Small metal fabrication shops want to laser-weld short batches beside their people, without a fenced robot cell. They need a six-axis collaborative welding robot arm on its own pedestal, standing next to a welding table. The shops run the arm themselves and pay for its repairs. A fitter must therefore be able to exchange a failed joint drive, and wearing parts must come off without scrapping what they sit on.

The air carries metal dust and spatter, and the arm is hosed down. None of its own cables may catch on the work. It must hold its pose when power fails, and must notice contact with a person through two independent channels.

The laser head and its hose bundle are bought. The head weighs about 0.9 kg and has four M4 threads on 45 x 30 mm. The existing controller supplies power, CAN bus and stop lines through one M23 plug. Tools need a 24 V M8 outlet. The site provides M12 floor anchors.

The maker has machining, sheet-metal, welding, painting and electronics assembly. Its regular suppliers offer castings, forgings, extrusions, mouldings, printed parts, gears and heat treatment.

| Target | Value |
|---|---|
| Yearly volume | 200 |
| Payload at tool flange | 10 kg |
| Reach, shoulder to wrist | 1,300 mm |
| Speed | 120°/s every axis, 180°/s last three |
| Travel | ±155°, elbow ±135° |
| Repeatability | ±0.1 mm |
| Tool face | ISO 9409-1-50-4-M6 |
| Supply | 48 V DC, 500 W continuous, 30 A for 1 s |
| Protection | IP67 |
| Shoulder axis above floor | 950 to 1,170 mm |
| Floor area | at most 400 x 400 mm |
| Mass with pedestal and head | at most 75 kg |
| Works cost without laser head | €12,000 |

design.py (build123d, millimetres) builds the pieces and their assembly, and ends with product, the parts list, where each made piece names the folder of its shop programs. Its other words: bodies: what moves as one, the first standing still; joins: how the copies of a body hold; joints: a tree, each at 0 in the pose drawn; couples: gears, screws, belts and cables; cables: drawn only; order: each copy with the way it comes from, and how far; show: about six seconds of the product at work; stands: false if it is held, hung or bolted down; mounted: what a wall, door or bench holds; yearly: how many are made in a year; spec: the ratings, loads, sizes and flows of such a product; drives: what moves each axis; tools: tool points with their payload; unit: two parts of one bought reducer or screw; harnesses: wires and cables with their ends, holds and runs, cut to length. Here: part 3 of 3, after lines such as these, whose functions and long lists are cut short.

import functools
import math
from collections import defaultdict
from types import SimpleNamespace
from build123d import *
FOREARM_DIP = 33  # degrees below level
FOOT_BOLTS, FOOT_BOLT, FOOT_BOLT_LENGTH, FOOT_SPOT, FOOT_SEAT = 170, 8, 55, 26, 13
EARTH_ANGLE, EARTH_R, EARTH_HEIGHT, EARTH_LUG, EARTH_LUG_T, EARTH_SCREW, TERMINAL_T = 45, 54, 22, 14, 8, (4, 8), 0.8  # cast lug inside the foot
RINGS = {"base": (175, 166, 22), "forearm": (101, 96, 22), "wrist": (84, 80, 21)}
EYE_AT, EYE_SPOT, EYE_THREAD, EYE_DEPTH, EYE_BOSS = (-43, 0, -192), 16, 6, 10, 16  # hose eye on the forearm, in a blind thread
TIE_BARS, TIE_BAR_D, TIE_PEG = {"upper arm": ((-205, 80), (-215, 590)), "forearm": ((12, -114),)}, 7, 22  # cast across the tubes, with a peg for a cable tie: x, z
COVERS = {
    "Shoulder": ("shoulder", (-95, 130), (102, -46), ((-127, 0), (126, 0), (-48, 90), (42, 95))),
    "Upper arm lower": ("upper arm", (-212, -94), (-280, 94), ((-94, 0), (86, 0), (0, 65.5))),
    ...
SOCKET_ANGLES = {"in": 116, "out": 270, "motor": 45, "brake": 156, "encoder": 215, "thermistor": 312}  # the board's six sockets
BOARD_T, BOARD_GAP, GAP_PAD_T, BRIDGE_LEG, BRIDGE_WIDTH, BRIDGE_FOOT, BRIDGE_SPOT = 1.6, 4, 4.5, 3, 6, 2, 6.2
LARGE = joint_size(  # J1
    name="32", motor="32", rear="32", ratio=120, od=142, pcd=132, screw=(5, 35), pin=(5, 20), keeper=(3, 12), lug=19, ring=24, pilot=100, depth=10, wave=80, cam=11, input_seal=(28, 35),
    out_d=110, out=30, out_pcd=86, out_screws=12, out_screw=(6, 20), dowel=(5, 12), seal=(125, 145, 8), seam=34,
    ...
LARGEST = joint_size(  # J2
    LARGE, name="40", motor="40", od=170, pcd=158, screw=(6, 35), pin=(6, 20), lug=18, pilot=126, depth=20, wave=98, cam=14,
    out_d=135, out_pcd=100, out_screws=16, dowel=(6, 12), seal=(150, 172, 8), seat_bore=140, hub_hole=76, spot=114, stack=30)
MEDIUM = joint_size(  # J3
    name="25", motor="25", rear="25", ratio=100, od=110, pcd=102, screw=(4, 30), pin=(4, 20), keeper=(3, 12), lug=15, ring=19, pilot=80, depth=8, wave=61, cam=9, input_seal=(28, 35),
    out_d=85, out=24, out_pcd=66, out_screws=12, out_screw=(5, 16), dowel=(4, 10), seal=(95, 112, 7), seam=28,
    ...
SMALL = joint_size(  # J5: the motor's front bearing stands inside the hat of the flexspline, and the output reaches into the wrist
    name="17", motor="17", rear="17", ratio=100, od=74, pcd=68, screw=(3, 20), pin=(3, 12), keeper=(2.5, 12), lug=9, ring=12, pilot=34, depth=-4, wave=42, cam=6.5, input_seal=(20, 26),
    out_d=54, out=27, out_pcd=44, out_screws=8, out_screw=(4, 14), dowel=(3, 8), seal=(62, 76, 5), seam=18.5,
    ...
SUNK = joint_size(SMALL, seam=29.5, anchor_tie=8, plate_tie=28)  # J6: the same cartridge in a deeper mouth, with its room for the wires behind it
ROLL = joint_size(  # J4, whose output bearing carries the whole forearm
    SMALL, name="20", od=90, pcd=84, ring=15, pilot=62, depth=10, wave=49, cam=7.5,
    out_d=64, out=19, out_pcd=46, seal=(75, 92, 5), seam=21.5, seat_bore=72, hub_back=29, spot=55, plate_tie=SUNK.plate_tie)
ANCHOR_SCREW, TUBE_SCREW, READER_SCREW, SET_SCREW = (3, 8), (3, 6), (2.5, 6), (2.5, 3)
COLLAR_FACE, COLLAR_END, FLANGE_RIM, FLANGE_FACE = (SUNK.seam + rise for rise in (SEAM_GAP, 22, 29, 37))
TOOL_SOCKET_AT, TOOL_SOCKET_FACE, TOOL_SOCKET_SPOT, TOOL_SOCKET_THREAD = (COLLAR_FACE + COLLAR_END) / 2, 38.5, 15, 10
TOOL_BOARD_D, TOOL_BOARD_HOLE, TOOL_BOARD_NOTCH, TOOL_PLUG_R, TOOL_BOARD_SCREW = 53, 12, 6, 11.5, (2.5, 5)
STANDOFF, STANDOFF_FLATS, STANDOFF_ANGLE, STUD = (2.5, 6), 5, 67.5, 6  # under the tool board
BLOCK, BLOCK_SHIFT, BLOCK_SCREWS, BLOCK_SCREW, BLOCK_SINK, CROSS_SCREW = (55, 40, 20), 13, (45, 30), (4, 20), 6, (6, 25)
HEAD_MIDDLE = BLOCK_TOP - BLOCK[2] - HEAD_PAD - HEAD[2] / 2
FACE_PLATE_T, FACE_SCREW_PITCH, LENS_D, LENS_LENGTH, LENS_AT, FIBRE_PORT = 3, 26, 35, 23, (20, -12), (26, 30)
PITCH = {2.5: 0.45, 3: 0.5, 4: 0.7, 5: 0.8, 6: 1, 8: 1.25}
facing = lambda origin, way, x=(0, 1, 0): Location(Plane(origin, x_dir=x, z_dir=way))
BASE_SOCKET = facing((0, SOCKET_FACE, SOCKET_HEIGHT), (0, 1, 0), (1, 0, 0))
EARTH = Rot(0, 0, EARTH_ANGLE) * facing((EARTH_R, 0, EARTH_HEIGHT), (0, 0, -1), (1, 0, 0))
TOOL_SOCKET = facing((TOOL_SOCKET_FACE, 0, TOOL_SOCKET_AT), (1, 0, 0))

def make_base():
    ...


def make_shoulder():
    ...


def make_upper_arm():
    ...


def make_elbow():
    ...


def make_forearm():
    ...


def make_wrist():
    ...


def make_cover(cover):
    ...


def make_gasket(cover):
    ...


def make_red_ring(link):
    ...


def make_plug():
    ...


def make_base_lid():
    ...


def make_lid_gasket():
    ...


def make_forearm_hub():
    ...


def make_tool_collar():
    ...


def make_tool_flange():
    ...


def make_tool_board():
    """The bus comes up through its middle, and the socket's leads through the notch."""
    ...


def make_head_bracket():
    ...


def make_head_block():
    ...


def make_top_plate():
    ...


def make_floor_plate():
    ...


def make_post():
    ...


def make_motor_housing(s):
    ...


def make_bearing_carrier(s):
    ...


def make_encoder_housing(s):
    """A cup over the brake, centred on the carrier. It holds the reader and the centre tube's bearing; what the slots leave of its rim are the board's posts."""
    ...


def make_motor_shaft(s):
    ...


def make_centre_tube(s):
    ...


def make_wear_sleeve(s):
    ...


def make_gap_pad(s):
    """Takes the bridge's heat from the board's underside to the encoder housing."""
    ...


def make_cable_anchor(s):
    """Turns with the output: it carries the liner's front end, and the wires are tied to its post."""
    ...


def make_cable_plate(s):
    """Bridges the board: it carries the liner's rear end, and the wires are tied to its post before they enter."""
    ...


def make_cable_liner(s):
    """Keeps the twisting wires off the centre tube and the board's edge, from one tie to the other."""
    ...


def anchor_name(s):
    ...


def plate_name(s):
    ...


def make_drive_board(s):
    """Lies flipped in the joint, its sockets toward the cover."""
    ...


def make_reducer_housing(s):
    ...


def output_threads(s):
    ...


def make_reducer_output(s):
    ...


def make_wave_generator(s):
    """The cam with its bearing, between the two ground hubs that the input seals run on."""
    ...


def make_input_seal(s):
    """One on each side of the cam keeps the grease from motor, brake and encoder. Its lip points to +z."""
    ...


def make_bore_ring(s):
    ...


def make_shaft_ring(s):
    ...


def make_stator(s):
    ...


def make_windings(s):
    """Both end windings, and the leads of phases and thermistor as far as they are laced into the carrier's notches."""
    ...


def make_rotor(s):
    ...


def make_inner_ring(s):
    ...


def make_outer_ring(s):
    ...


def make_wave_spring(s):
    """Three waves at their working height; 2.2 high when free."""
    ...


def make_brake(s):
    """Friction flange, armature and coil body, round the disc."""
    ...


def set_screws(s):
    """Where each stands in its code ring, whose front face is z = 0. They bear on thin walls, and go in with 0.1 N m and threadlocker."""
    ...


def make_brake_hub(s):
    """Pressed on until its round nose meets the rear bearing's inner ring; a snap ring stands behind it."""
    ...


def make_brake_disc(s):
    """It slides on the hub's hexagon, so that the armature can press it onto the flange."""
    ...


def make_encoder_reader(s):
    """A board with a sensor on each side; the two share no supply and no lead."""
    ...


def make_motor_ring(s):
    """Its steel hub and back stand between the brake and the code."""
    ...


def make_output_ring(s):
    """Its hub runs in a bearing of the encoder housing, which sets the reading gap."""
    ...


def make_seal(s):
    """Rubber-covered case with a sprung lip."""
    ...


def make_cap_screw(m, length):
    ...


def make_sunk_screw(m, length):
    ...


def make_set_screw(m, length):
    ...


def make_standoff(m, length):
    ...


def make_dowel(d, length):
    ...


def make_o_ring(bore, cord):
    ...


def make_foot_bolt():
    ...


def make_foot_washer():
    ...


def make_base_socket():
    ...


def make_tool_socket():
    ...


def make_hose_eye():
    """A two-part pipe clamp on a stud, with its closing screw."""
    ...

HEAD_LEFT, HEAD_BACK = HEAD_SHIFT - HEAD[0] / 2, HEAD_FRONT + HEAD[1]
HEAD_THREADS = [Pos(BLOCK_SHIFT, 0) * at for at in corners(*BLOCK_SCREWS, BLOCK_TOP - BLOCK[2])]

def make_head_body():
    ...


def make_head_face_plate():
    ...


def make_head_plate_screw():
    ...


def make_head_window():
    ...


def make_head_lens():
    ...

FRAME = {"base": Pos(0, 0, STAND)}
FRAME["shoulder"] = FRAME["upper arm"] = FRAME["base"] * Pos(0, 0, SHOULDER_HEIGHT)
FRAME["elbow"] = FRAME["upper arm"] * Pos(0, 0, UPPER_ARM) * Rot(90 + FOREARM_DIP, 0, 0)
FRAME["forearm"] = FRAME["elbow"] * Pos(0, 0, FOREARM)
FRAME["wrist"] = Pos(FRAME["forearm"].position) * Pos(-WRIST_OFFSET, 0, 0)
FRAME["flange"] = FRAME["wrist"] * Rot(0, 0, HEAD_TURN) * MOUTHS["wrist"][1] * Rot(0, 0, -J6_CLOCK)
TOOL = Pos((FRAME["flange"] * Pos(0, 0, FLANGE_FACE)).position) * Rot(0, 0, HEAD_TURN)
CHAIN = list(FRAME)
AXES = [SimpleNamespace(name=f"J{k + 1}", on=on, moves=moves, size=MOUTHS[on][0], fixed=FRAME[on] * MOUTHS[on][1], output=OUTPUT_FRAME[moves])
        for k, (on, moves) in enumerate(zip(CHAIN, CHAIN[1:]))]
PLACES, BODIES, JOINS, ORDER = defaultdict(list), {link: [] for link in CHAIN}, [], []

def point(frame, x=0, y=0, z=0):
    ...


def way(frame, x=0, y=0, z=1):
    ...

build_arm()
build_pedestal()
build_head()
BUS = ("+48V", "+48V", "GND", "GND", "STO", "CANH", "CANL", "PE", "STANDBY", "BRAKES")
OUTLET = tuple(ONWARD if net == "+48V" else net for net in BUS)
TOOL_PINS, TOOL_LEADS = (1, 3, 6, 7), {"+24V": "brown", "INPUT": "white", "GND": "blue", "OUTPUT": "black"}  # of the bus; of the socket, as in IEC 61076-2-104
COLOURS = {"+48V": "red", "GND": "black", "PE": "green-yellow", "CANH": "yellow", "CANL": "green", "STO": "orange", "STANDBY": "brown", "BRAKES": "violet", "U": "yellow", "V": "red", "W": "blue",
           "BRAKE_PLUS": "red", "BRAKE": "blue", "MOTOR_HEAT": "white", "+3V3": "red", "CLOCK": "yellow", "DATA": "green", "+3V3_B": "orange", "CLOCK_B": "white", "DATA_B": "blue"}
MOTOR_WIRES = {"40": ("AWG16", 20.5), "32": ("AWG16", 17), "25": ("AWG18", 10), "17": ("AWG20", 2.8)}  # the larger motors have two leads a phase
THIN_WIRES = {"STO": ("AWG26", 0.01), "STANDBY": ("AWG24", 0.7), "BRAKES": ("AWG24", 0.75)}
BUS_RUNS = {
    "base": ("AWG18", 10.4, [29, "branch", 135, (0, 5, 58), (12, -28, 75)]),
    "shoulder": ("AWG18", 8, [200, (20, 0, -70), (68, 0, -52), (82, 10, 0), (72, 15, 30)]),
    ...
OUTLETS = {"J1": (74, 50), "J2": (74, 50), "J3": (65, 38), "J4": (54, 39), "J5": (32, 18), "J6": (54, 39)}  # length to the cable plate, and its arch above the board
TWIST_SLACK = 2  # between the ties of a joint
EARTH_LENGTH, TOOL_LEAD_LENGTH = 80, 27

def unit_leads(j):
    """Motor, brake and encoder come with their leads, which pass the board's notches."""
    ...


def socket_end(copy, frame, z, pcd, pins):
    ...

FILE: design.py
def bus_harness(link, before, after):
    """From one drive's outlet through its centre tube, where it twists, and through the link to the next drive's inlet.

    It is tied at both ends of the tube before the link goes on, with the joint at the middle of its range; it is tied in the link and plugged once the next drive is in.
    From tie to tie the fine-stranded wires lie loose in a PTFE liner, which they fill by a third. They twist by 750 to 860 degrees a metre at J1 to J3, 970 at J4 and 1160 at J5 and J6, where they are thinner."""
    size, amps, route = BUS_RUNS[link]
    frame, holds, runs, last = FRAME[link], {}, [], f"@{after.name}" if after else "Tool board-1"
    ends = {"from": {"board": before.board, "ref": "J2", "fitted_in_place": True, "keyed": "black marker sleeve"} if before else socket_end("Base socket-1", frame * BASE_SOCKET, -12, 11, len(BUS)),
            "to": {"board": after.board if after else last, "ref": "J1", "fitted_in_place": not before, "keyed": "white marker sleeve", "after": last}}
    pins = {n: m for m, n in enumerate(range(1, len(BUS) + 1) if after else TOOL_PINS, 1)}
    pair = [n for n in pins if BUS[n - 1].startswith("CAN")]
    share = amps / (2 if after else 1)
    kinds = {"+48V": (size, share), "GND": (size, share), "PE": (size, 0), **THIN_WIRES}
    net = lambda n: ">".join(dict.fromkeys([OUTLET[n - 1]] * bool(before) + [BUS[n - 1]]))
    wire = lambda n, a, b: [net(n), a, b, f"{kinds[BUS[n - 1]][0]} {COLOURS[BUS[n - 1]]} flex PTFE", kinds[BUS[n - 1]][1]]
    wires = {n: wire(n, f"from.{n}", f"to.{m}") for n, m in pins.items() if n not in pair}
    if before:
        s, (outlet, height) = before.size, OUTLETS[before.name]
        holds["plate"] = {"tie": before.plate, "at": point(before.fixed, z=s.rear_tie), "along": way(before.fixed)}
        holds["anchor"] = {"tie": before.anchor, "at": point(before.output, z=s.front_tie), "along": way(before.fixed)}
        arch = point(before.fixed * Rot(0, 0, SOCKET_ANGLES["out"]), s.socket_r / 2, 0, s.board - BOARD_T - height)
        runs.append(["from", outlet, arch, "plate", round(s.front_tie - s.rear_tie + TWIST_SLACK), "anchor"])
    else:
        earth = BUS.index("PE") + 1
        ends["earth"] = {"on": "Earth screw M{}x{}-1".format(*EARTH_SCREW), "by": f"ring M{EARTH_SCREW[0]}", "at": point(frame * EARTH), "out": way(frame * EARTH, -1, 0, 0), "row": way(frame * EARTH)}
        holds["branch"] = {"at": point(frame * BASE_SOCKET, z=-40), "along": way(frame * BASE_SOCKET, z=-1)}
        runs.append(["branch", EARTH_LENGTH, point(frame * EARTH, -32, 0, -12), "earth"])
        wires |= {earth: wire(earth, f"from.{earth}", "earth.1"), "onward": wire(earth, "earth.1", f"to.{earth}")}
    for n, (x, z) in enumerate(TIE_BARS.get(link, ()), 1):
        holds[f"bar {n}"] = {"tie": f"{link.capitalize()}-1", "at": point(frame, x + math.copysign(TIE_BAR_D / 2 + 2.5, x), 0, z + TIE_PEG - 8), "along": way(frame), "after": last}
    onward = ["anchor" if before else "from", *(point(frame, *item) if isinstance(item, tuple) else item for item in route), "to"]
    runs.append({"via": onward, "cover": "braid"} if link in ("shoulder", *TIE_BARS) else onward)
    return {"name": f"Bus in the {link}", "after": f"@{before.name}" if before else last, "ends": ends, "holds": holds, "runs": runs, "wires": list(wires.values()),
            "cables": [{"kind": "2x0.08 twisted pair, thin-wall torsion-rated robot cable", "d": 1.2, "from": "from", "to": "to", "cores": [[BUS[n - 1], str(n), str(pins[n]), COLOURS[BUS[n - 1]], 0.05] for n in pair]}]}


def tool_leads():
    frame = FRAME["flange"]
    return {"name": "Tool socket's leads", "after": "Tool board-1",
            "ends": {"socket": socket_end("Tool socket-1", frame * TOOL_SOCKET, -8, 3, len(TOOL_LEADS)), "board": {"board": "Tool board-1", "ref": "J2"}},
            "runs": [["socket", TOOL_LEAD_LENGTH, point(frame, TOOL_BOARD_D / 2 - 4, 0, COLLAR_END - 6), point(frame, TOOL_PLUG_R + 4, 0, COLLAR_END + 2.5), "board"]],
            "wires": [[net, f"socket.{n}", f"board.{n}", f"AWG26 {colour} PTFE", 0.5] for n, (net, colour) in enumerate(TOOL_LEADS.items(), 1)]}


HARNESSES = [*(leads for j in AXES for leads in unit_leads(j)), *(bus_harness(*row) for row in zip(CHAIN, [None, *AXES], [*AXES, None])), tool_leads()]

# The laser source's own sleeved umbilical (fibre, water, gas and control lines) comes with the head, hangs to the floor and goes on to the cabinet.
UPPER_SLEEVE_D, LOWER_SLEEVE_D, PRESS_STUDS, PRESS_STUD_PITCH, PRESS_STUD_D, FLAP_ANGLE = 40, 30, 6, 55, 9, -30
PORT = TOOL * facing((0, HEAD_BACK + FIBRE_PORT[1], HEAD_MIDDLE), (0, 1, 0), (1, 0, 0))
BIGHT = TOOL * facing((0, 135, HEAD_MIDDLE - 55), (0.15, 0.3, -0.94), (-0.94, 0, -0.15))
STRAP = facing((-99, -280, 889), (0.2, 0.16, -0.97), (-0.97, 0, -0.2))
FLAP, DROP = STRAP * Rot(0, 0, FLAP_ANGLE) * Pos(LOWER_SLEEVE_D / 2 - 2, 0), (PRESS_STUDS + 0.5) * PRESS_STUD_PITCH
SLEEVE_SEAM = Rot(0, 0, -120) * Pos(UPPER_SLEEVE_D / 2, 0)


def strand(d, finish, frame, start, end, *onward):
    return {"d": d, "finish": finish, "through": [*(["base", point(frame, z=z), way(frame)] for z in (start, end)), *onward]}


UMBILICAL = [
    {"d": UPPER_SLEEVE_D, "finish": "#7c7c78 fabric", "through": [["flange", point(PORT, z=-10), way(PORT)], ["flange", point(BIGHT), way(BIGHT)], ["base", point(STRAP), way(STRAP)]]},
    {"d": 3, "finish": "#55554f fabric", "through": [[body, point(at * SLEEVE_SEAM), way(at)] for body, at in (("flange", BIGHT), ("base", STRAP))]},
    strand(UPPER_SLEEVE_D + 4, "black plastic", STRAP, -3, 3),
    strand(6, "black plastic", STRAP * Rot(0, 90, 0), UPPER_SLEEVE_D / 2, UPPER_SLEEVE_D / 2 + 8),  # the strap's lock
    strand(LOWER_SLEEVE_D, "#a9adb3 fabric", STRAP, 0, DROP, ["base", [-260, -240, LOWER_SLEEVE_D / 2], [-1, 0, 0]]),
    strand(9, "black fabric", FLAP, 0, DROP),  # the flap that closes the lower sleeve, and its studs
    *(strand(PRESS_STUD_D, "white plastic", FLAP * Pos(0, 0, k * PRESS_STUD_PITCH) * Rot(90, 45, 0), 0, 7) for k in range(1, PRESS_STUDS + 1))]


def copies(piece, shape):
    return [at * shape for at in PLACES[piece]]


if __name__ == "__main__":
    assembly = Compound(children=[
        *copies("Base", make_base()),  # Base
        *copies("Shoulder", make_shoulder()),  # Shoulder
        *copies("Upper arm", make_upper_arm()),  # Upper arm
        *copies("Elbow", make_elbow()),  # Elbow
        *copies("Forearm", make_forearm()),  # Forearm
        *copies("Wrist", make_wrist()),  # Wrist
        *copies("Base ring", make_red_ring("base")),  # Base ring
        *copies("Base socket", make_base_socket()),  # Base socket
        *copies("Motor housing 32", make_motor_housing(LARGE)),  # Motor housing 32
        *copies("Bearing carrier 32", make_bearing_carrier(LARGE)),  # Bearing carrier 32
        *copies("Motor stator 32", make_stator(LARGE)),  # Motor stator 32
        *copies("Motor windings 32", make_windings(LARGE)),  # Motor windings 32
        *copies("Brake 32", make_brake(LARGE)),  # Brake 32
        *copies("Motor rotor 32", make_rotor(LARGE)),  # Motor rotor 32
        *copies("Brake disc 32", make_brake_disc(LARGE)),  # Brake disc 32
        *copies("Motor shaft 32", make_motor_shaft(LARGE)),  # Motor shaft 32
        *copies("Wave generator 32", make_wave_generator(LARGE)),  # Wave generator 32
        *copies("Bearing inner ring 25", make_inner_ring(LARGE)),  # Bearing inner ring 25
        *copies("Bearing outer ring 25", make_outer_ring(LARGE)),  # Bearing outer ring 25
        *copies("Bore snap ring 37", make_bore_ring(LARGE)),  # Bore snap ring 37
        *copies("Shaft snap ring 24", make_shaft_ring(LARGE)),  # Shaft snap ring 24
        *copies("Wave spring 37", make_wave_spring(LARGE)),  # Wave spring 37
        *copies("Reducer housing 32", make_reducer_housing(LARGE)),  # Reducer housing 32
        *copies("Reducer output 32", make_reducer_output(LARGE)),  # Reducer output 32
        *copies("Input seal 32", make_input_seal(LARGE)),  # Input seal 32
        *copies("Brake hub 24", make_brake_hub(LARGE)),  # Brake hub 24
        *copies("Motor encoder ring 23", make_motor_ring(LARGE)),  # Motor encoder ring 23
        *copies("Output encoder ring 19", make_output_ring(LARGE)),  # Output encoder ring 19
        *copies("Encoder housing 32", make_encoder_housing(LARGE)),  # Encoder housing 32
        *copies("Encoder reader 32", make_encoder_reader(LARGE)),  # Encoder reader 32
        *copies("Centre tube 32", make_centre_tube(LARGE)),  # Centre tube 32
        *copies("Cable anchor 32", make_cable_anchor(LARGE)),  # Cable anchor 32
        *copies("Gap pad 32", make_gap_pad(LARGE)),  # Gap pad 32
        *copies("Drive board 32", make_drive_board(LARGE)),  # Drive board 32
        *copies("Cable plate 32", make_cable_plate(LARGE)),  # Cable plate 32
        *copies("Cable liner 32", make_cable_liner(LARGE)),  # Cable liner 32
        *copies("Joint seal 32", make_seal(LARGE)),  # Joint seal 32
        *copies("Wear sleeve 32", make_wear_sleeve(LARGE)),  # Wear sleeve 32
        *copies("Motor housing 40", make_motor_housing(LARGEST)),  # Motor housing 40
        *copies("Motor stator 40", make_stator(LARGEST)),  # Motor stator 40
        *copies("Motor windings 40", make_windings(LARGEST)),  # Motor windings 40
        *copies("Brake 40", make_brake(LARGEST)),  # Brake 40
        *copies("Motor rotor 40", make_rotor(LARGEST)),  # Motor rotor 40
        *copies("Brake disc 40", make_brake_disc(LARGEST)),  # Brake disc 40
        *copies("Motor shaft 40", make_motor_shaft(LARGEST)),  # Motor shaft 40
        *copies("Wave generator 40", make_wave_generator(LARGEST)),  # Wave generator 40
        *copies("Reducer housing 40", make_reducer_housing(LARGEST)),  # Reducer housing 40
        *copies("Reducer output 40", make_reducer_output(LARGEST)),  # Reducer output 40
        *copies("Input seal 40", make_input_seal(LARGEST)),  # Input seal 40
        *copies("Centre tube 40", make_centre_tube(LARGEST)),  # Centre tube 40
        *copies("Cable liner 40", make_cable_liner(LARGEST)),  # Cable liner 40
        *copies("Joint seal 40", make_seal(LARGEST)),  # Joint seal 40
        *copies("Wear sleeve 40", make_wear_sleeve(LARGEST)),  # Wear sleeve 40

        *copies("Motor housing 25", make_motor_housing(MEDIUM)),  # Motor housing 25
        *copies("Bearing carrier 25", make_bearing_carrier(MEDIUM)),  # Bearing carrier 25
        *copies("Motor stator 25", make_stator(MEDIUM)),  # Motor stator 25
        *copies("Motor windings 25", make_windings(MEDIUM)),  # Motor windings 25
        *copies("Brake 25", make_brake(MEDIUM)),  # Brake 25
        *copies("Motor rotor 25", make_rotor(MEDIUM)),  # Motor rotor 25
        *copies("Brake disc 25", make_brake_disc(MEDIUM)),  # Brake disc 25
        *copies("Motor shaft 25", make_motor_shaft(MEDIUM)),  # Motor shaft 25
        *copies("Wave generator 25", make_wave_generator(MEDIUM)),  # Wave generator 25
        *copies("Reducer housing 25", make_reducer_housing(MEDIUM)),  # Reducer housing 25
        *copies("Reducer output 25", make_reducer_output(MEDIUM)),  # Reducer output 25
        *copies("Input seal 25", make_input_seal(MEDIUM)),  # Input seal 25
        *copies("Encoder housing 25", make_encoder_housing(MEDIUM)),  # Encoder housing 25
        *copies("Encoder reader 25", make_encoder_reader(MEDIUM)),  # Encoder reader 25
        *copies("Centre tube 25", make_centre_tube(MEDIUM)),  # Centre tube 25
        *copies("Cable anchor 25", make_cable_anchor(MEDIUM)),  # Cable anchor 25
        *copies("Gap pad 25", make_gap_pad(MEDIUM)),  # Gap pad 25
        *copies("Drive board 25", make_drive_board(MEDIUM)),  # Drive board 25
        *copies("Cable plate 25", make_cable_plate(MEDIUM)),  # Cable plate 25
        *copies("Cable liner 25", make_cable_liner(MEDIUM)),  # Cable liner 25
        *copies("Joint seal 25", make_seal(MEDIUM)),  # Joint seal 25
        *copies("Wear sleeve 25", make_wear_sleeve(MEDIUM)),  # Wear sleeve 25
        *copies("Forearm hub", make_forearm_hub()),  # Forearm hub
        *copies("Motor housing 20", make_motor_housing(ROLL)),  # Motor housing 20
        *copies("Bearing carrier 17", make_bearing_carrier(SMALL)),  # Bearing carrier 17
        *copies("Motor stator 17", make_stator(SMALL)),  # Motor stator 17
        *copies("Motor windings 17", make_windings(SMALL)),  # Motor windings 17
        *copies("Brake 17", make_brake(SMALL)),  # Brake 17
        *copies("Motor rotor 17", make_rotor(SMALL)),  # Motor rotor 17
        *copies("Brake disc 17", make_brake_disc(SMALL)),  # Brake disc 17
        *copies("Motor shaft 20", make_motor_shaft(ROLL)),  # Motor shaft 20
        *copies("Wave generator 20", make_wave_generator(ROLL)),  # Wave generator 20
        *copies("Bearing inner ring 17", make_inner_ring(SMALL)),  # Bearing inner ring 17
        *copies("Bearing outer ring 17", make_outer_ring(SMALL)),  # Bearing outer ring 17
        *copies("Bore snap ring 26", make_bore_ring(SMALL)),  # Bore snap ring 26
        *copies("Shaft snap ring 16", make_shaft_ring(SMALL)),  # Shaft snap ring 16
        *copies("Wave spring 26", make_wave_spring(SMALL)),  # Wave spring 26
        *copies("Reducer housing 20", make_reducer_housing(ROLL)),  # Reducer housing 20
        *copies("Reducer output 20", make_reducer_output(ROLL)),  # Reducer output 20
        *copies("Input seal 20", make_input_seal(ROLL)),  # Input seal 20
        *copies("Brake hub 16", make_brake_hub(SMALL)),  # Brake hub 16
        *copies("Motor encoder ring 15", make_motor_ring(SMALL)),  # Motor encoder ring 15
        *copies("Output encoder ring 12", make_output_ring(SMALL)),  # Output encoder ring 12
        *copies("Encoder housing 17", make_encoder_housing(SMALL)),  # Encoder housing 17
        *copies("Encoder reader 17", make_encoder_reader(SMALL)),  # Encoder reader 17
        *copies("Centre tube 20", make_centre_tube(ROLL)),  # Centre tube 20
        *copies("Cable anchor 17", make_cable_anchor(SMALL)),  # Cable anchor 17
        *copies("Drive board 17", make_drive_board(SMALL)),  # Drive board 17
        *copies("Cable plate 17", make_cable_plate(ROLL)),  # Cable plate 17
        *copies("Cable liner 20", make_cable_liner(ROLL)),  # Cable liner 20
        *copies("Joint seal 20", make_seal(ROLL)),  # Joint seal 20
        *copies("Wear sleeve 20", make_wear_sleeve(ROLL)),  # Wear sleeve 20
        *copies("Forearm ring", make_red_ring("forearm")),  # Forearm ring
        *copies("Motor housing 17", make_motor_housing(SMALL)),  # Motor housing 17
        *copies("Motor shaft 17", make_motor_shaft(SMALL)),  # Motor shaft 17
        *copies("Wave generator 17", make_wave_generator(SMALL)),  # Wave generator 17
        *copies("Reducer housing 17", make_reducer_housing(SMALL)),  # Reducer housing 17
        *copies("Reducer output 17", make_reducer_output(SMALL)),  # Reducer output 17
        *copies("Input seal 17", make_input_seal(SMALL)),  # Input seal 17
        *copies("Centre tube 17", make_centre_tube(SMALL)),  # Centre tube 17
        *copies("Cable anchor 17 short", make_cable_anchor(SUNK)),  # Cable anchor 17 short
        *copies("Cable plate 17 short", make_cable_plate(SMALL)),  # Cable plate 17 short
        *copies("Cable liner 17", make_cable_liner(SMALL)),  # Cable liner 17
        *copies("Joint seal 17", make_seal(SMALL)),  # Joint seal 17
        *copies("Wear sleeve 17", make_wear_sleeve(SMALL)),  # Wear sleeve 17
        *copies("Wrist ring", make_red_ring("wrist")),  # Wrist ring
        *copies("Tool collar", make_tool_collar()),  # Tool collar
        *copies("Tool socket", make_tool_socket()),  # Tool socket
        *copies("Tool board", make_tool_board()),  # Tool board
        *copies("Tool flange", make_tool_flange()),  # Tool flange
        *copies("Shoulder gasket", make_gasket("Shoulder")),  # Shoulder gasket
        *copies("Shoulder cover", make_cover("Shoulder")),  # Shoulder cover
        *copies("Upper arm lower gasket", make_gasket("Upper arm lower")),  # Upper arm lower gasket
        *copies("Upper arm lower cover", make_cover("Upper arm lower")),  # Upper arm lower cover
        *copies("Upper arm top gasket", make_gasket("Upper arm top")),  # Upper arm top gasket
        *copies("Upper arm top cover", make_cover("Upper arm top")),  # Upper arm top cover
        *copies("Elbow gasket", make_gasket("Elbow")),  # Elbow gasket
        *copies("Elbow cover", make_cover("Elbow")),  # Elbow cover
        *copies("Forearm gasket", make_gasket("Forearm")),  # Forearm gasket
        *copies("Forearm cover", make_cover("Forearm")),  # Forearm cover
        *copies("Wrist gasket", make_gasket("Wrist")),  # Wrist gasket
        *copies("Wrist cover", make_cover("Wrist")),  # Wrist cover
        *copies("Round plug", make_plug()),  # Round plug
        *copies("Hose eye", make_hose_eye()),  # Hose eye
        *copies("Lid gasket", make_lid_gasket()),  # Lid gasket
        *copies("Base lid", make_base_lid()),  # Base lid
        *copies("Floor plate", make_floor_plate()),  # Floor plate
        *copies("Post", make_post()),  # Post
        *copies("Top plate", make_top_plate()),  # Top plate
        *copies("Foot washer", make_foot_washer()),  # Foot washer
        *copies("Foot bolt", make_foot_bolt()),  # Foot bolt
        *copies("Laser head body", make_head_body()),  # Laser head body
        *copies("Laser head face plate", make_head_face_plate()),  # Laser head face plate
        *copies("Laser head window", make_head_window()),  # Laser head window
        *copies("Laser head lens barrel", make_head_lens()),  # Laser head lens barrel
        *copies("Laser head plate screw", make_head_plate_screw()),  # Laser head plate screw
        *copies("Head bracket", make_head_bracket()),  # Head bracket
        *copies("Head block", make_head_block()),  # Head block
        *copies("Screw M3x8", make_cap_screw(3, 8)),  # Screw M3x8
        *copies("Earth screw M4x8", make_cap_screw(4, 8)),  # Earth screw M4x8
        *copies("Screw M3x12", make_cap_screw(3, 12)),  # Screw M3x12
        *copies("Dowel 5x20", make_dowel(5, 20)),  # Dowel 5x20
        *copies("Set screw M2.5x3", make_set_screw(2.5, 3)),  # Set screw M2.5x3
        *copies("Screw M3x25", make_cap_screw(3, 25)),  # Screw M3x25
        *copies("Screw M3x6", make_cap_screw(3, 6)),  # Screw M3x6
        *copies("Screw M2.5x6", make_cap_screw(2.5, 6)),  # Screw M2.5x6
        *copies("Screw M3x35", make_cap_screw(3, 35)),  # Screw M3x35
        *copies("Dowel 5x12", make_dowel(5, 12)),  # Dowel 5x12
        *copies("Screw M5x35", make_cap_screw(5, 35)),  # Screw M5x35
        *copies("Screw M6x20", make_cap_screw(6, 20)),  # Screw M6x20
        *copies("Dowel 6x20", make_dowel(6, 20)),  # Dowel 6x20
        *copies("Dowel 6x12", make_dowel(6, 12)),  # Dowel 6x12
        *copies("Screw M6x35", make_cap_screw(6, 35)),  # Screw M6x35
        *copies("Dowel 4x20", make_dowel(4, 20)),  # Dowel 4x20
        *copies("Dowel 4x10", make_dowel(4, 10)),  # Dowel 4x10
        *copies("Screw M4x30", make_cap_screw(4, 30)),  # Screw M4x30
        *copies("Screw M5x16", make_cap_screw(5, 16)),  # Screw M5x16
        *copies("Screw M2.5x10", make_cap_screw(2.5, 10)),  # Screw M2.5x10
        *copies("Dowel 3x12", make_dowel(3, 12)),  # Dowel 3x12
        *copies("Screw M2.5x12", make_cap_screw(2.5, 12)),  # Screw M2.5x12
        *copies("Screw M3x18", make_cap_screw(3, 18)),  # Screw M3x18
        *copies("Screw M2.5x30", make_cap_screw(2.5, 30)),  # Screw M2.5x30
        *copies("Dowel 3x8", make_dowel(3, 8)),  # Dowel 3x8
        *copies("Screw M3x20", make_cap_screw(3, 20)),  # Screw M3x20
        *copies("Screw M4x14", make_cap_screw(4, 14)),  # Screw M4x14
        *copies("O-ring 73x1.5", make_o_ring(73, 1.5)),  # O-ring 73x1.5
        *copies("Sunk screw M3x8", make_sunk_screw(3, 8)),  # Sunk screw M3x8
        *copies("Standoff M2.5x6", make_standoff(2.5, 6)),  # Standoff M2.5x6
        *copies("Screw M2.5x5", make_cap_screw(2.5, 5)),  # Screw M2.5x5
        *copies("O-ring 62x1", make_o_ring(62, 1)),  # O-ring 62x1
        *copies("Screw M3x10", make_cap_screw(3, 10)),  # Screw M3x10
        *copies("Dowel 8x16", make_dowel(8, 16)),  # Dowel 8x16
        *copies("Screw M4x20", make_cap_screw(4, 20)),  # Screw M4x20
        *copies("Screw M6x25", make_cap_screw(6, 25)),  # Screw M6x25
    ])


# What each piece is

def made(name, material, finish):
    return {name: {"folder": name.lower().replace(" ", "_"), "material": material, "finish": finish}}


def bought(name, what, material, finish, grams, **more):
    return {name: {"bought": what, "material": material, "finish": finish, "grams": grams, **more}}


def threads(places, m, depth, male=False, pitch=None):
    return [{"male": male, "d": m, "pitch": pitch or PITCH[m], "from": point(at), "to": point(at, z=-depth)} for at in places]


WHITE, RED, BRIGHT, BAR = "#f4f4f6 paint", "#d0281e anodised aluminium", "aluminium", "aluminium 6061-T6"
FOAM = "grey closed-cell silicone foam"
LASER_HEAD = "galvo laser welding head 1.5 kW with QBH fibre port"
# N m that the reducer bears on average, in an emergency stop and in tilt; the joint's peak N m and degrees a second; grams
DATA = {"40": SimpleNamespace(gear=586, shock=1530, tilt=849, peak=550, speed=120, grams=5100),
        "32": SimpleNamespace(gear=281, shock=892, tilt=580, peak=430, speed=120, grams=3000),
        "25": SimpleNamespace(gear=140, shock=369, tilt=258, peak=200, speed=150, grams=1380),
        "20": SimpleNamespace(gear=64, shock=191, tilt=187, peak=70, speed=180, grams=810),
        "17": SimpleNamespace(gear=51, shock=143, tilt=124, peak=70, speed=180, grams=520)}
# Motor N m without end; brake N m; bearing; grams of stator, windings, rotor, brake and reader
MOTORS = {"40": SimpleNamespace(torque=4.1, brake=3.2, bearing="6805", grams=(630, 300, 320, 610, 18)),
          "32": SimpleNamespace(torque=3.4, brake=2.5, bearing="6805", grams=(500, 300, 270, 610, 18)),
          "25": SimpleNamespace(torque=1.9, brake=1.6, bearing="6805", grams=(270, 160, 140, 450, 11)),
          "17": SimpleNamespace(torque=0.42, brake=0.45, bearing="6803", grams=(75, 45, 40, 125, 5))}
EFFICIENCY = 0.7  # of a reducer with its seals


def rated_torque(s):
    """What a joint gives without end: the less of what its motor gives through the reducer and of what the reducer bears."""
    return min(DATA[s.name].gear, math.floor(MOTORS[s.motor].torque * s.ratio * EFFICIENCY))


def cartridge_pieces(s):
    n, gear, data = s.name, DATA[s.name].grams, MOTORS[s.motor]
    stator, windings, rotor, brake, reader = data.grams
    reducer = f"strain wave reducer, high-torque hollow unit {n} for {DATA[n].shock} N m of shock, with crossed roller bearing for {DATA[n].tilt} N m of tilt and fkm input seals, {s.ratio} to 1"
    frameless = f"frameless servo motor {s.stator} x {s.stack} with thermistor, 48 V, {data.torque} N m, {MOTOR_WIRES[s.motor][1]} A, wound for {DATA[n].speed * s.ratio // 6} rpm"
    holding = f"thin spring-applied brake {data.brake} N m with floating disc, 48 V, holds open at half of it"
    locked = lambda hub: threads([set_screws(s)[hub]], *SET_SCREW)
    return {
        **made(f"Motor housing {n}", BAR, BRIGHT), **made(f"Bearing carrier {s.rear}", BAR, BRIGHT), **made(f"Motor shaft {n}", "aluminium 7075-T6", BRIGHT),
        **made(f"Encoder housing {s.rear}", BAR, BRIGHT), **made(f"Wear sleeve {n}", "stainless steel 420", "stainless steel"),
        **made(f"Centre tube {n}", BAR, BRIGHT), **made(anchor_name(s), "PA12", "white plastic"), **made(plate_name(s), "PA12", "white plastic"),
        **made(f"Cable liner {n}", "PTFE", "white plastic"), **made(f"Drive board {s.rear}", "FR4", "green"),
        **bought(f"Reducer housing {n}", reducer, "alloy steel", "grey steel", round(0.44 * gear)),
        **bought(f"Reducer output {n}", reducer, "bearing steel", "bright steel", round(0.44 * gear), threads=[t for row in output_threads(s) for t in threads(*row)]),
        **bought(f"Wave generator {n}", reducer, "alloy steel", "bright steel", round(0.12 * gear)),
        **bought(f"Input seal {n}", reducer, "rubber FKM", "brown rubber", round(s.seal_bore / 18, 1)),
        **bought(f"Motor stator {s.motor}", frameless, "laminated silicon steel", "steel", stator),
        **bought(f"Motor windings {s.motor}", frameless, "copper, potted", "copper", windings),
        **bought(f"Motor rotor {s.motor}", frameless, "steel ring with neodymium magnets", "nickel", rotor),
        **bought(f"Brake {s.motor}", holding, "mild steel S235", "zinc steel", round(0.85 * brake)),
        **bought(f"Brake disc {s.motor}", holding, "steel disc with linings", "blackened steel", round(0.06 * brake)),
        **bought(f"Brake hub {s.nose}", f"hexagon hub for a spring-applied brake, {s.hexagon} across flats, {s.brake_hub} long, bore {s.nose} H6 with a flat", "steel C45", "blackened steel", round(s.nose * s.brake_hub / 12)),
        **bought(f"Encoder reader {s.rear}", f"dual absolute magnetic encoder reader {s.reader_d}, 17 and 19 bit, two separate BiSS channels of 3.3 V", "glass-epoxy board", "green", reader),
        **bought(f"Motor encoder ring {s.tail}", f"magnetic code ring {s.code_ring} x {s.tail} on a hub", "stainless steel 430", "blackened steel", round(s.code_ring ** 2 / 90), threads=locked("motor")),
        **bought(f"Output encoder ring {s.tube[0]}", f"magnetic code ring {s.code_ring - 6} x {s.tube[0]} on a hub", "stainless steel 430", "blackened steel", round(s.code_ring ** 2 / 65), threads=locked("output")),
        **bought(f"Bore snap ring {s.race}", f"snap ring (circlip without lugs) for a bore of {s.race}", "spring steel", "blackened steel", round(s.race / 27, 1), flexible=True),
        **bought(f"Shaft snap ring {s.nose}", f"snap ring (circlip without lugs) for a shaft of {s.nose}", "spring steel", "blackened steel", round(s.nose / 22, 1), flexible=True),
        **(bought(f"Gap pad {s.rear}", "thermal gap pad {2} x {1} x {3}, 3 W/mK, insulating, self-adhesive on one side".format(*s.gap_pad, GAP_PAD_T), "silicone", "grey rubber", 5) if s.gap_pad else {}),
        **bought(f"Joint seal {n}", "rotary shaft seal {} x {} x {}, nbr".format(*s.seal), "rubber NBR", "black rubber", round(s.hub * s.seal_width / 25)),
        **bought(f"Wave spring {s.race}", "wave spring washer {1} x {0} x {2}, for bearing preload, 40 N".format(*s.washer, s.washer_t), "spring steel", "bright steel", round(s.race / 80, 2), flexible=True),
        f"Bearing inner ring {s.bore}": {"bought": f"BEARING {data.bearing}"}, f"Bearing outer ring {s.bore}": {"bought": f"BEARING {data.bearing}"}}


def all_pieces():
    pieces = {}
    for link in CHAIN[:6]:
        pieces |= made(link.capitalize(), "aluminium A356", WHITE)
    for cover in COVERS:
        pieces |= made(f"{cover} cover", "PC-ABS V0", WHITE) | made(f"{cover} gasket", "foam", FOAM)
    for link in RINGS:
        pieces |= made(f"{link.capitalize()} ring", BAR, RED)
    for name in ("Forearm hub", "Tool collar", "Tool flange", "Head bracket"):
        pieces |= made(name, BAR, BRIGHT)
    for name in ("Floor plate", "Post", "Top plate"):
        pieces |= made(name, "mild steel S235", "black paint")
    pieces |= made("Head block", BAR, "#8a8a86 anodised aluminium") | made("Round plug", BAR, WHITE) | made("Base lid", "aluminium 5052-H32", BRIGHT)
    pieces |= made("Lid gasket", "foam", FOAM) | made("Tool board", "FR4", "green")
    for j in AXES:
        pieces |= cartridge_pieces(j.size)
    for name in PLACES:
        kind, _, size = name.rpartition(" ")
        if standard := {"Screw": "ISO4762", "Earth screw": "ISO4762", "Set screw": "ISO4026", "Sunk screw": "ISO10642", "Dowel": "ISO2338", "O-ring": "ORING"}.get(kind):
            pieces[name] = {"bought": f"{standard} {size}"}
    return {
        **pieces,
        **bought("Foot bolt", f"socket head screw M{FOOT_BOLT} x {FOOT_BOLT_LENGTH}, threaded to the head, class 12.9, zinc flake coated", "alloy steel", "zinc steel", 26,
                 threads=threads([Pos()], FOOT_BOLT, FOOT_BOLT_LENGTH, True)),
        **bought("Foot washer", "large or penny washer ISO7093 M8, 24 x 2, zinc steel", "mild steel", "brass", 6.23),  # yellow passivated
        **bought("Standoff M{}x{}".format(*STANDOFF), "male-female hexagon standoff M{} x {} + {}, {} across flats, brass".format(*STANDOFF, STUD, STANDOFF_FLATS), "brass", "brass", 1.1,
                 threads=threads([Pos()], STANDOFF[0], STUD, True) + threads([Pos(0, 0, STANDOFF[1])], STANDOFF[0], STANDOFF[1] - 1)),
        **bought("Base socket", "M23 hybrid flange socket with leads and flange seal, 5 pins of 20 A and 5 signal pins, IP67", "zinc die casting", "nickel", 55),
        **bought("Tool socket", "M8 panel socket with leads and O-ring, 4 pins, 30 V, 3 A, potted, IP67 also unplugged", "brass", "nickel", 8, threads=threads([Pos()], TOOL_SOCKET_THREAD, 8, True, 0.75)),
        **bought("Hose eye", "stainless pipe clamp 23 with M6 stud", "stainless steel 304", "stainless steel", 34, threads=threads([Pos()], EYE_THREAD, 9, True)),
        **bought("Laser head body", LASER_HEAD, "aluminium", "#85806f anodised aluminium", 780, threads=threads(HEAD_THREADS, BLOCK_SCREW[0], 8)),
        **bought("Laser head face plate", LASER_HEAD, "aluminium", "#8f8286 anodised aluminium", 29),
        **bought("Laser head plate screw", LASER_HEAD, "stainless steel 304", "stainless steel", 0.4),
        **bought("Laser head window", LASER_HEAD, "aluminium", "chrome", 7),
        **bought("Laser head lens barrel", LASER_HEAD, "aluminium", "#4a463c anodised aluminium", 50)}


# The ranges are the controller's, and each drive's monitor guards them too; there are no hard stops. With the umbilical on, the wrist is set to less
J3_BEND, J5_BEND = 90 + FOREARM_DIP, 90 - FOREARM_DIP
RANGES = {"J1": (-155, 155), "J2": (-155, 155), "J3": (-150 - J3_BEND, 150 - J3_BEND), "J4": (-155, 155), "J5": (J5_BEND - 155, J5_BEND + 155), "J6": (-155, 155)}

product = {
    "name": "Collaborative laser welding robot arm",
    "yearly": 200,
    "pieces": all_pieces(),
    "bodies": BODIES,
    # "glue" is retaining compound at stators, rotors and wear sleeves, adhesive sealant at the red rings and the round plug, and the adhesive backing of gap pads and cover gaskets. Dowels are m6 in H7.
    "joins": JOINS,
    "joints": [*({"name": j.name, "type": "hinge", "on": j.on, "moves": j.moves, "at": point(j.fixed, z=j.size.lug), "axis": way(j.fixed), "range": RANGES[j.name]} for j in AXES),
               *({"name": f"{j.name} rotor", "type": "hinge", "on": j.on, "moves": f"{j.name} rotor", "at": point(j.fixed, z=j.size.wall), "axis": way(j.fixed)} for j in AXES)],
    "couples": [{"follows": f"{j.name} rotor", "drive": j.name, "ratio": -j.size.ratio, "between": [j.wave, j.out], "unit": True} for j in AXES],
    # 10 kg at full reach ask 284 N m of J2, 115 of J3 and 21 of J4, and tilt J4's bearing with 77; what is left up to the peak speeds the arm up.
    # The brakes alone hold 384, 160 and 45 N m. With the reducers' friction they stop J2 with 549, J3 with 229 and the wrist with 64, well under the shock that the reducers bear
    "drives": [{"joint": j.name, "by": [j.stator, j.rotor], "rated": rated_torque(j.size), "peak": DATA[j.size.name].peak, "speed": DATA[j.size.name].speed, "brake": True}
               for j in AXES],
    "tools": [{"on": "Tool flange-1", "at": point(TOOL), "payload_kg": 10}],
    "harnesses": HARNESSES,
    "cables": UMBILICAL,
    "order": ORDER,
    "show": [{"move": {"J1": -22, "J2": -24, "J3": 0, "J5": 24, "J6": -22}, "seconds": 1.2},
             {"move": {"J1": 22, "J2": -24, "J3": 0, "J5": 24, "J6": 22}, "seconds": 1.6, "steady": True},
             {"move": {"J1": 35, "J2": -20, "J3": -20, "J4": 35, "J5": 10, "J6": 95}, "seconds": 1},
             {"move": {"J1": -30, "J2": -35, "J3": -25, "J4": -35, "J5": 20, "J6": -90}, "seconds": 1.8},
             {"move": {"J1": 0, "J2": 0, "J3": 0, "J4": 0, "J5": 0, "J6": 0}, "seconds": 1.2}],
    "stands": False,
    "mounted": ["Floor plate-1"],  # on four M12 anchors, which belong to the site; without them it tips
    "spec": {"grams": 60000, "volts": 48, "watts": 500, "ip": 67, "mates": [["Tool flange-1", "PCD 50"]]},
}
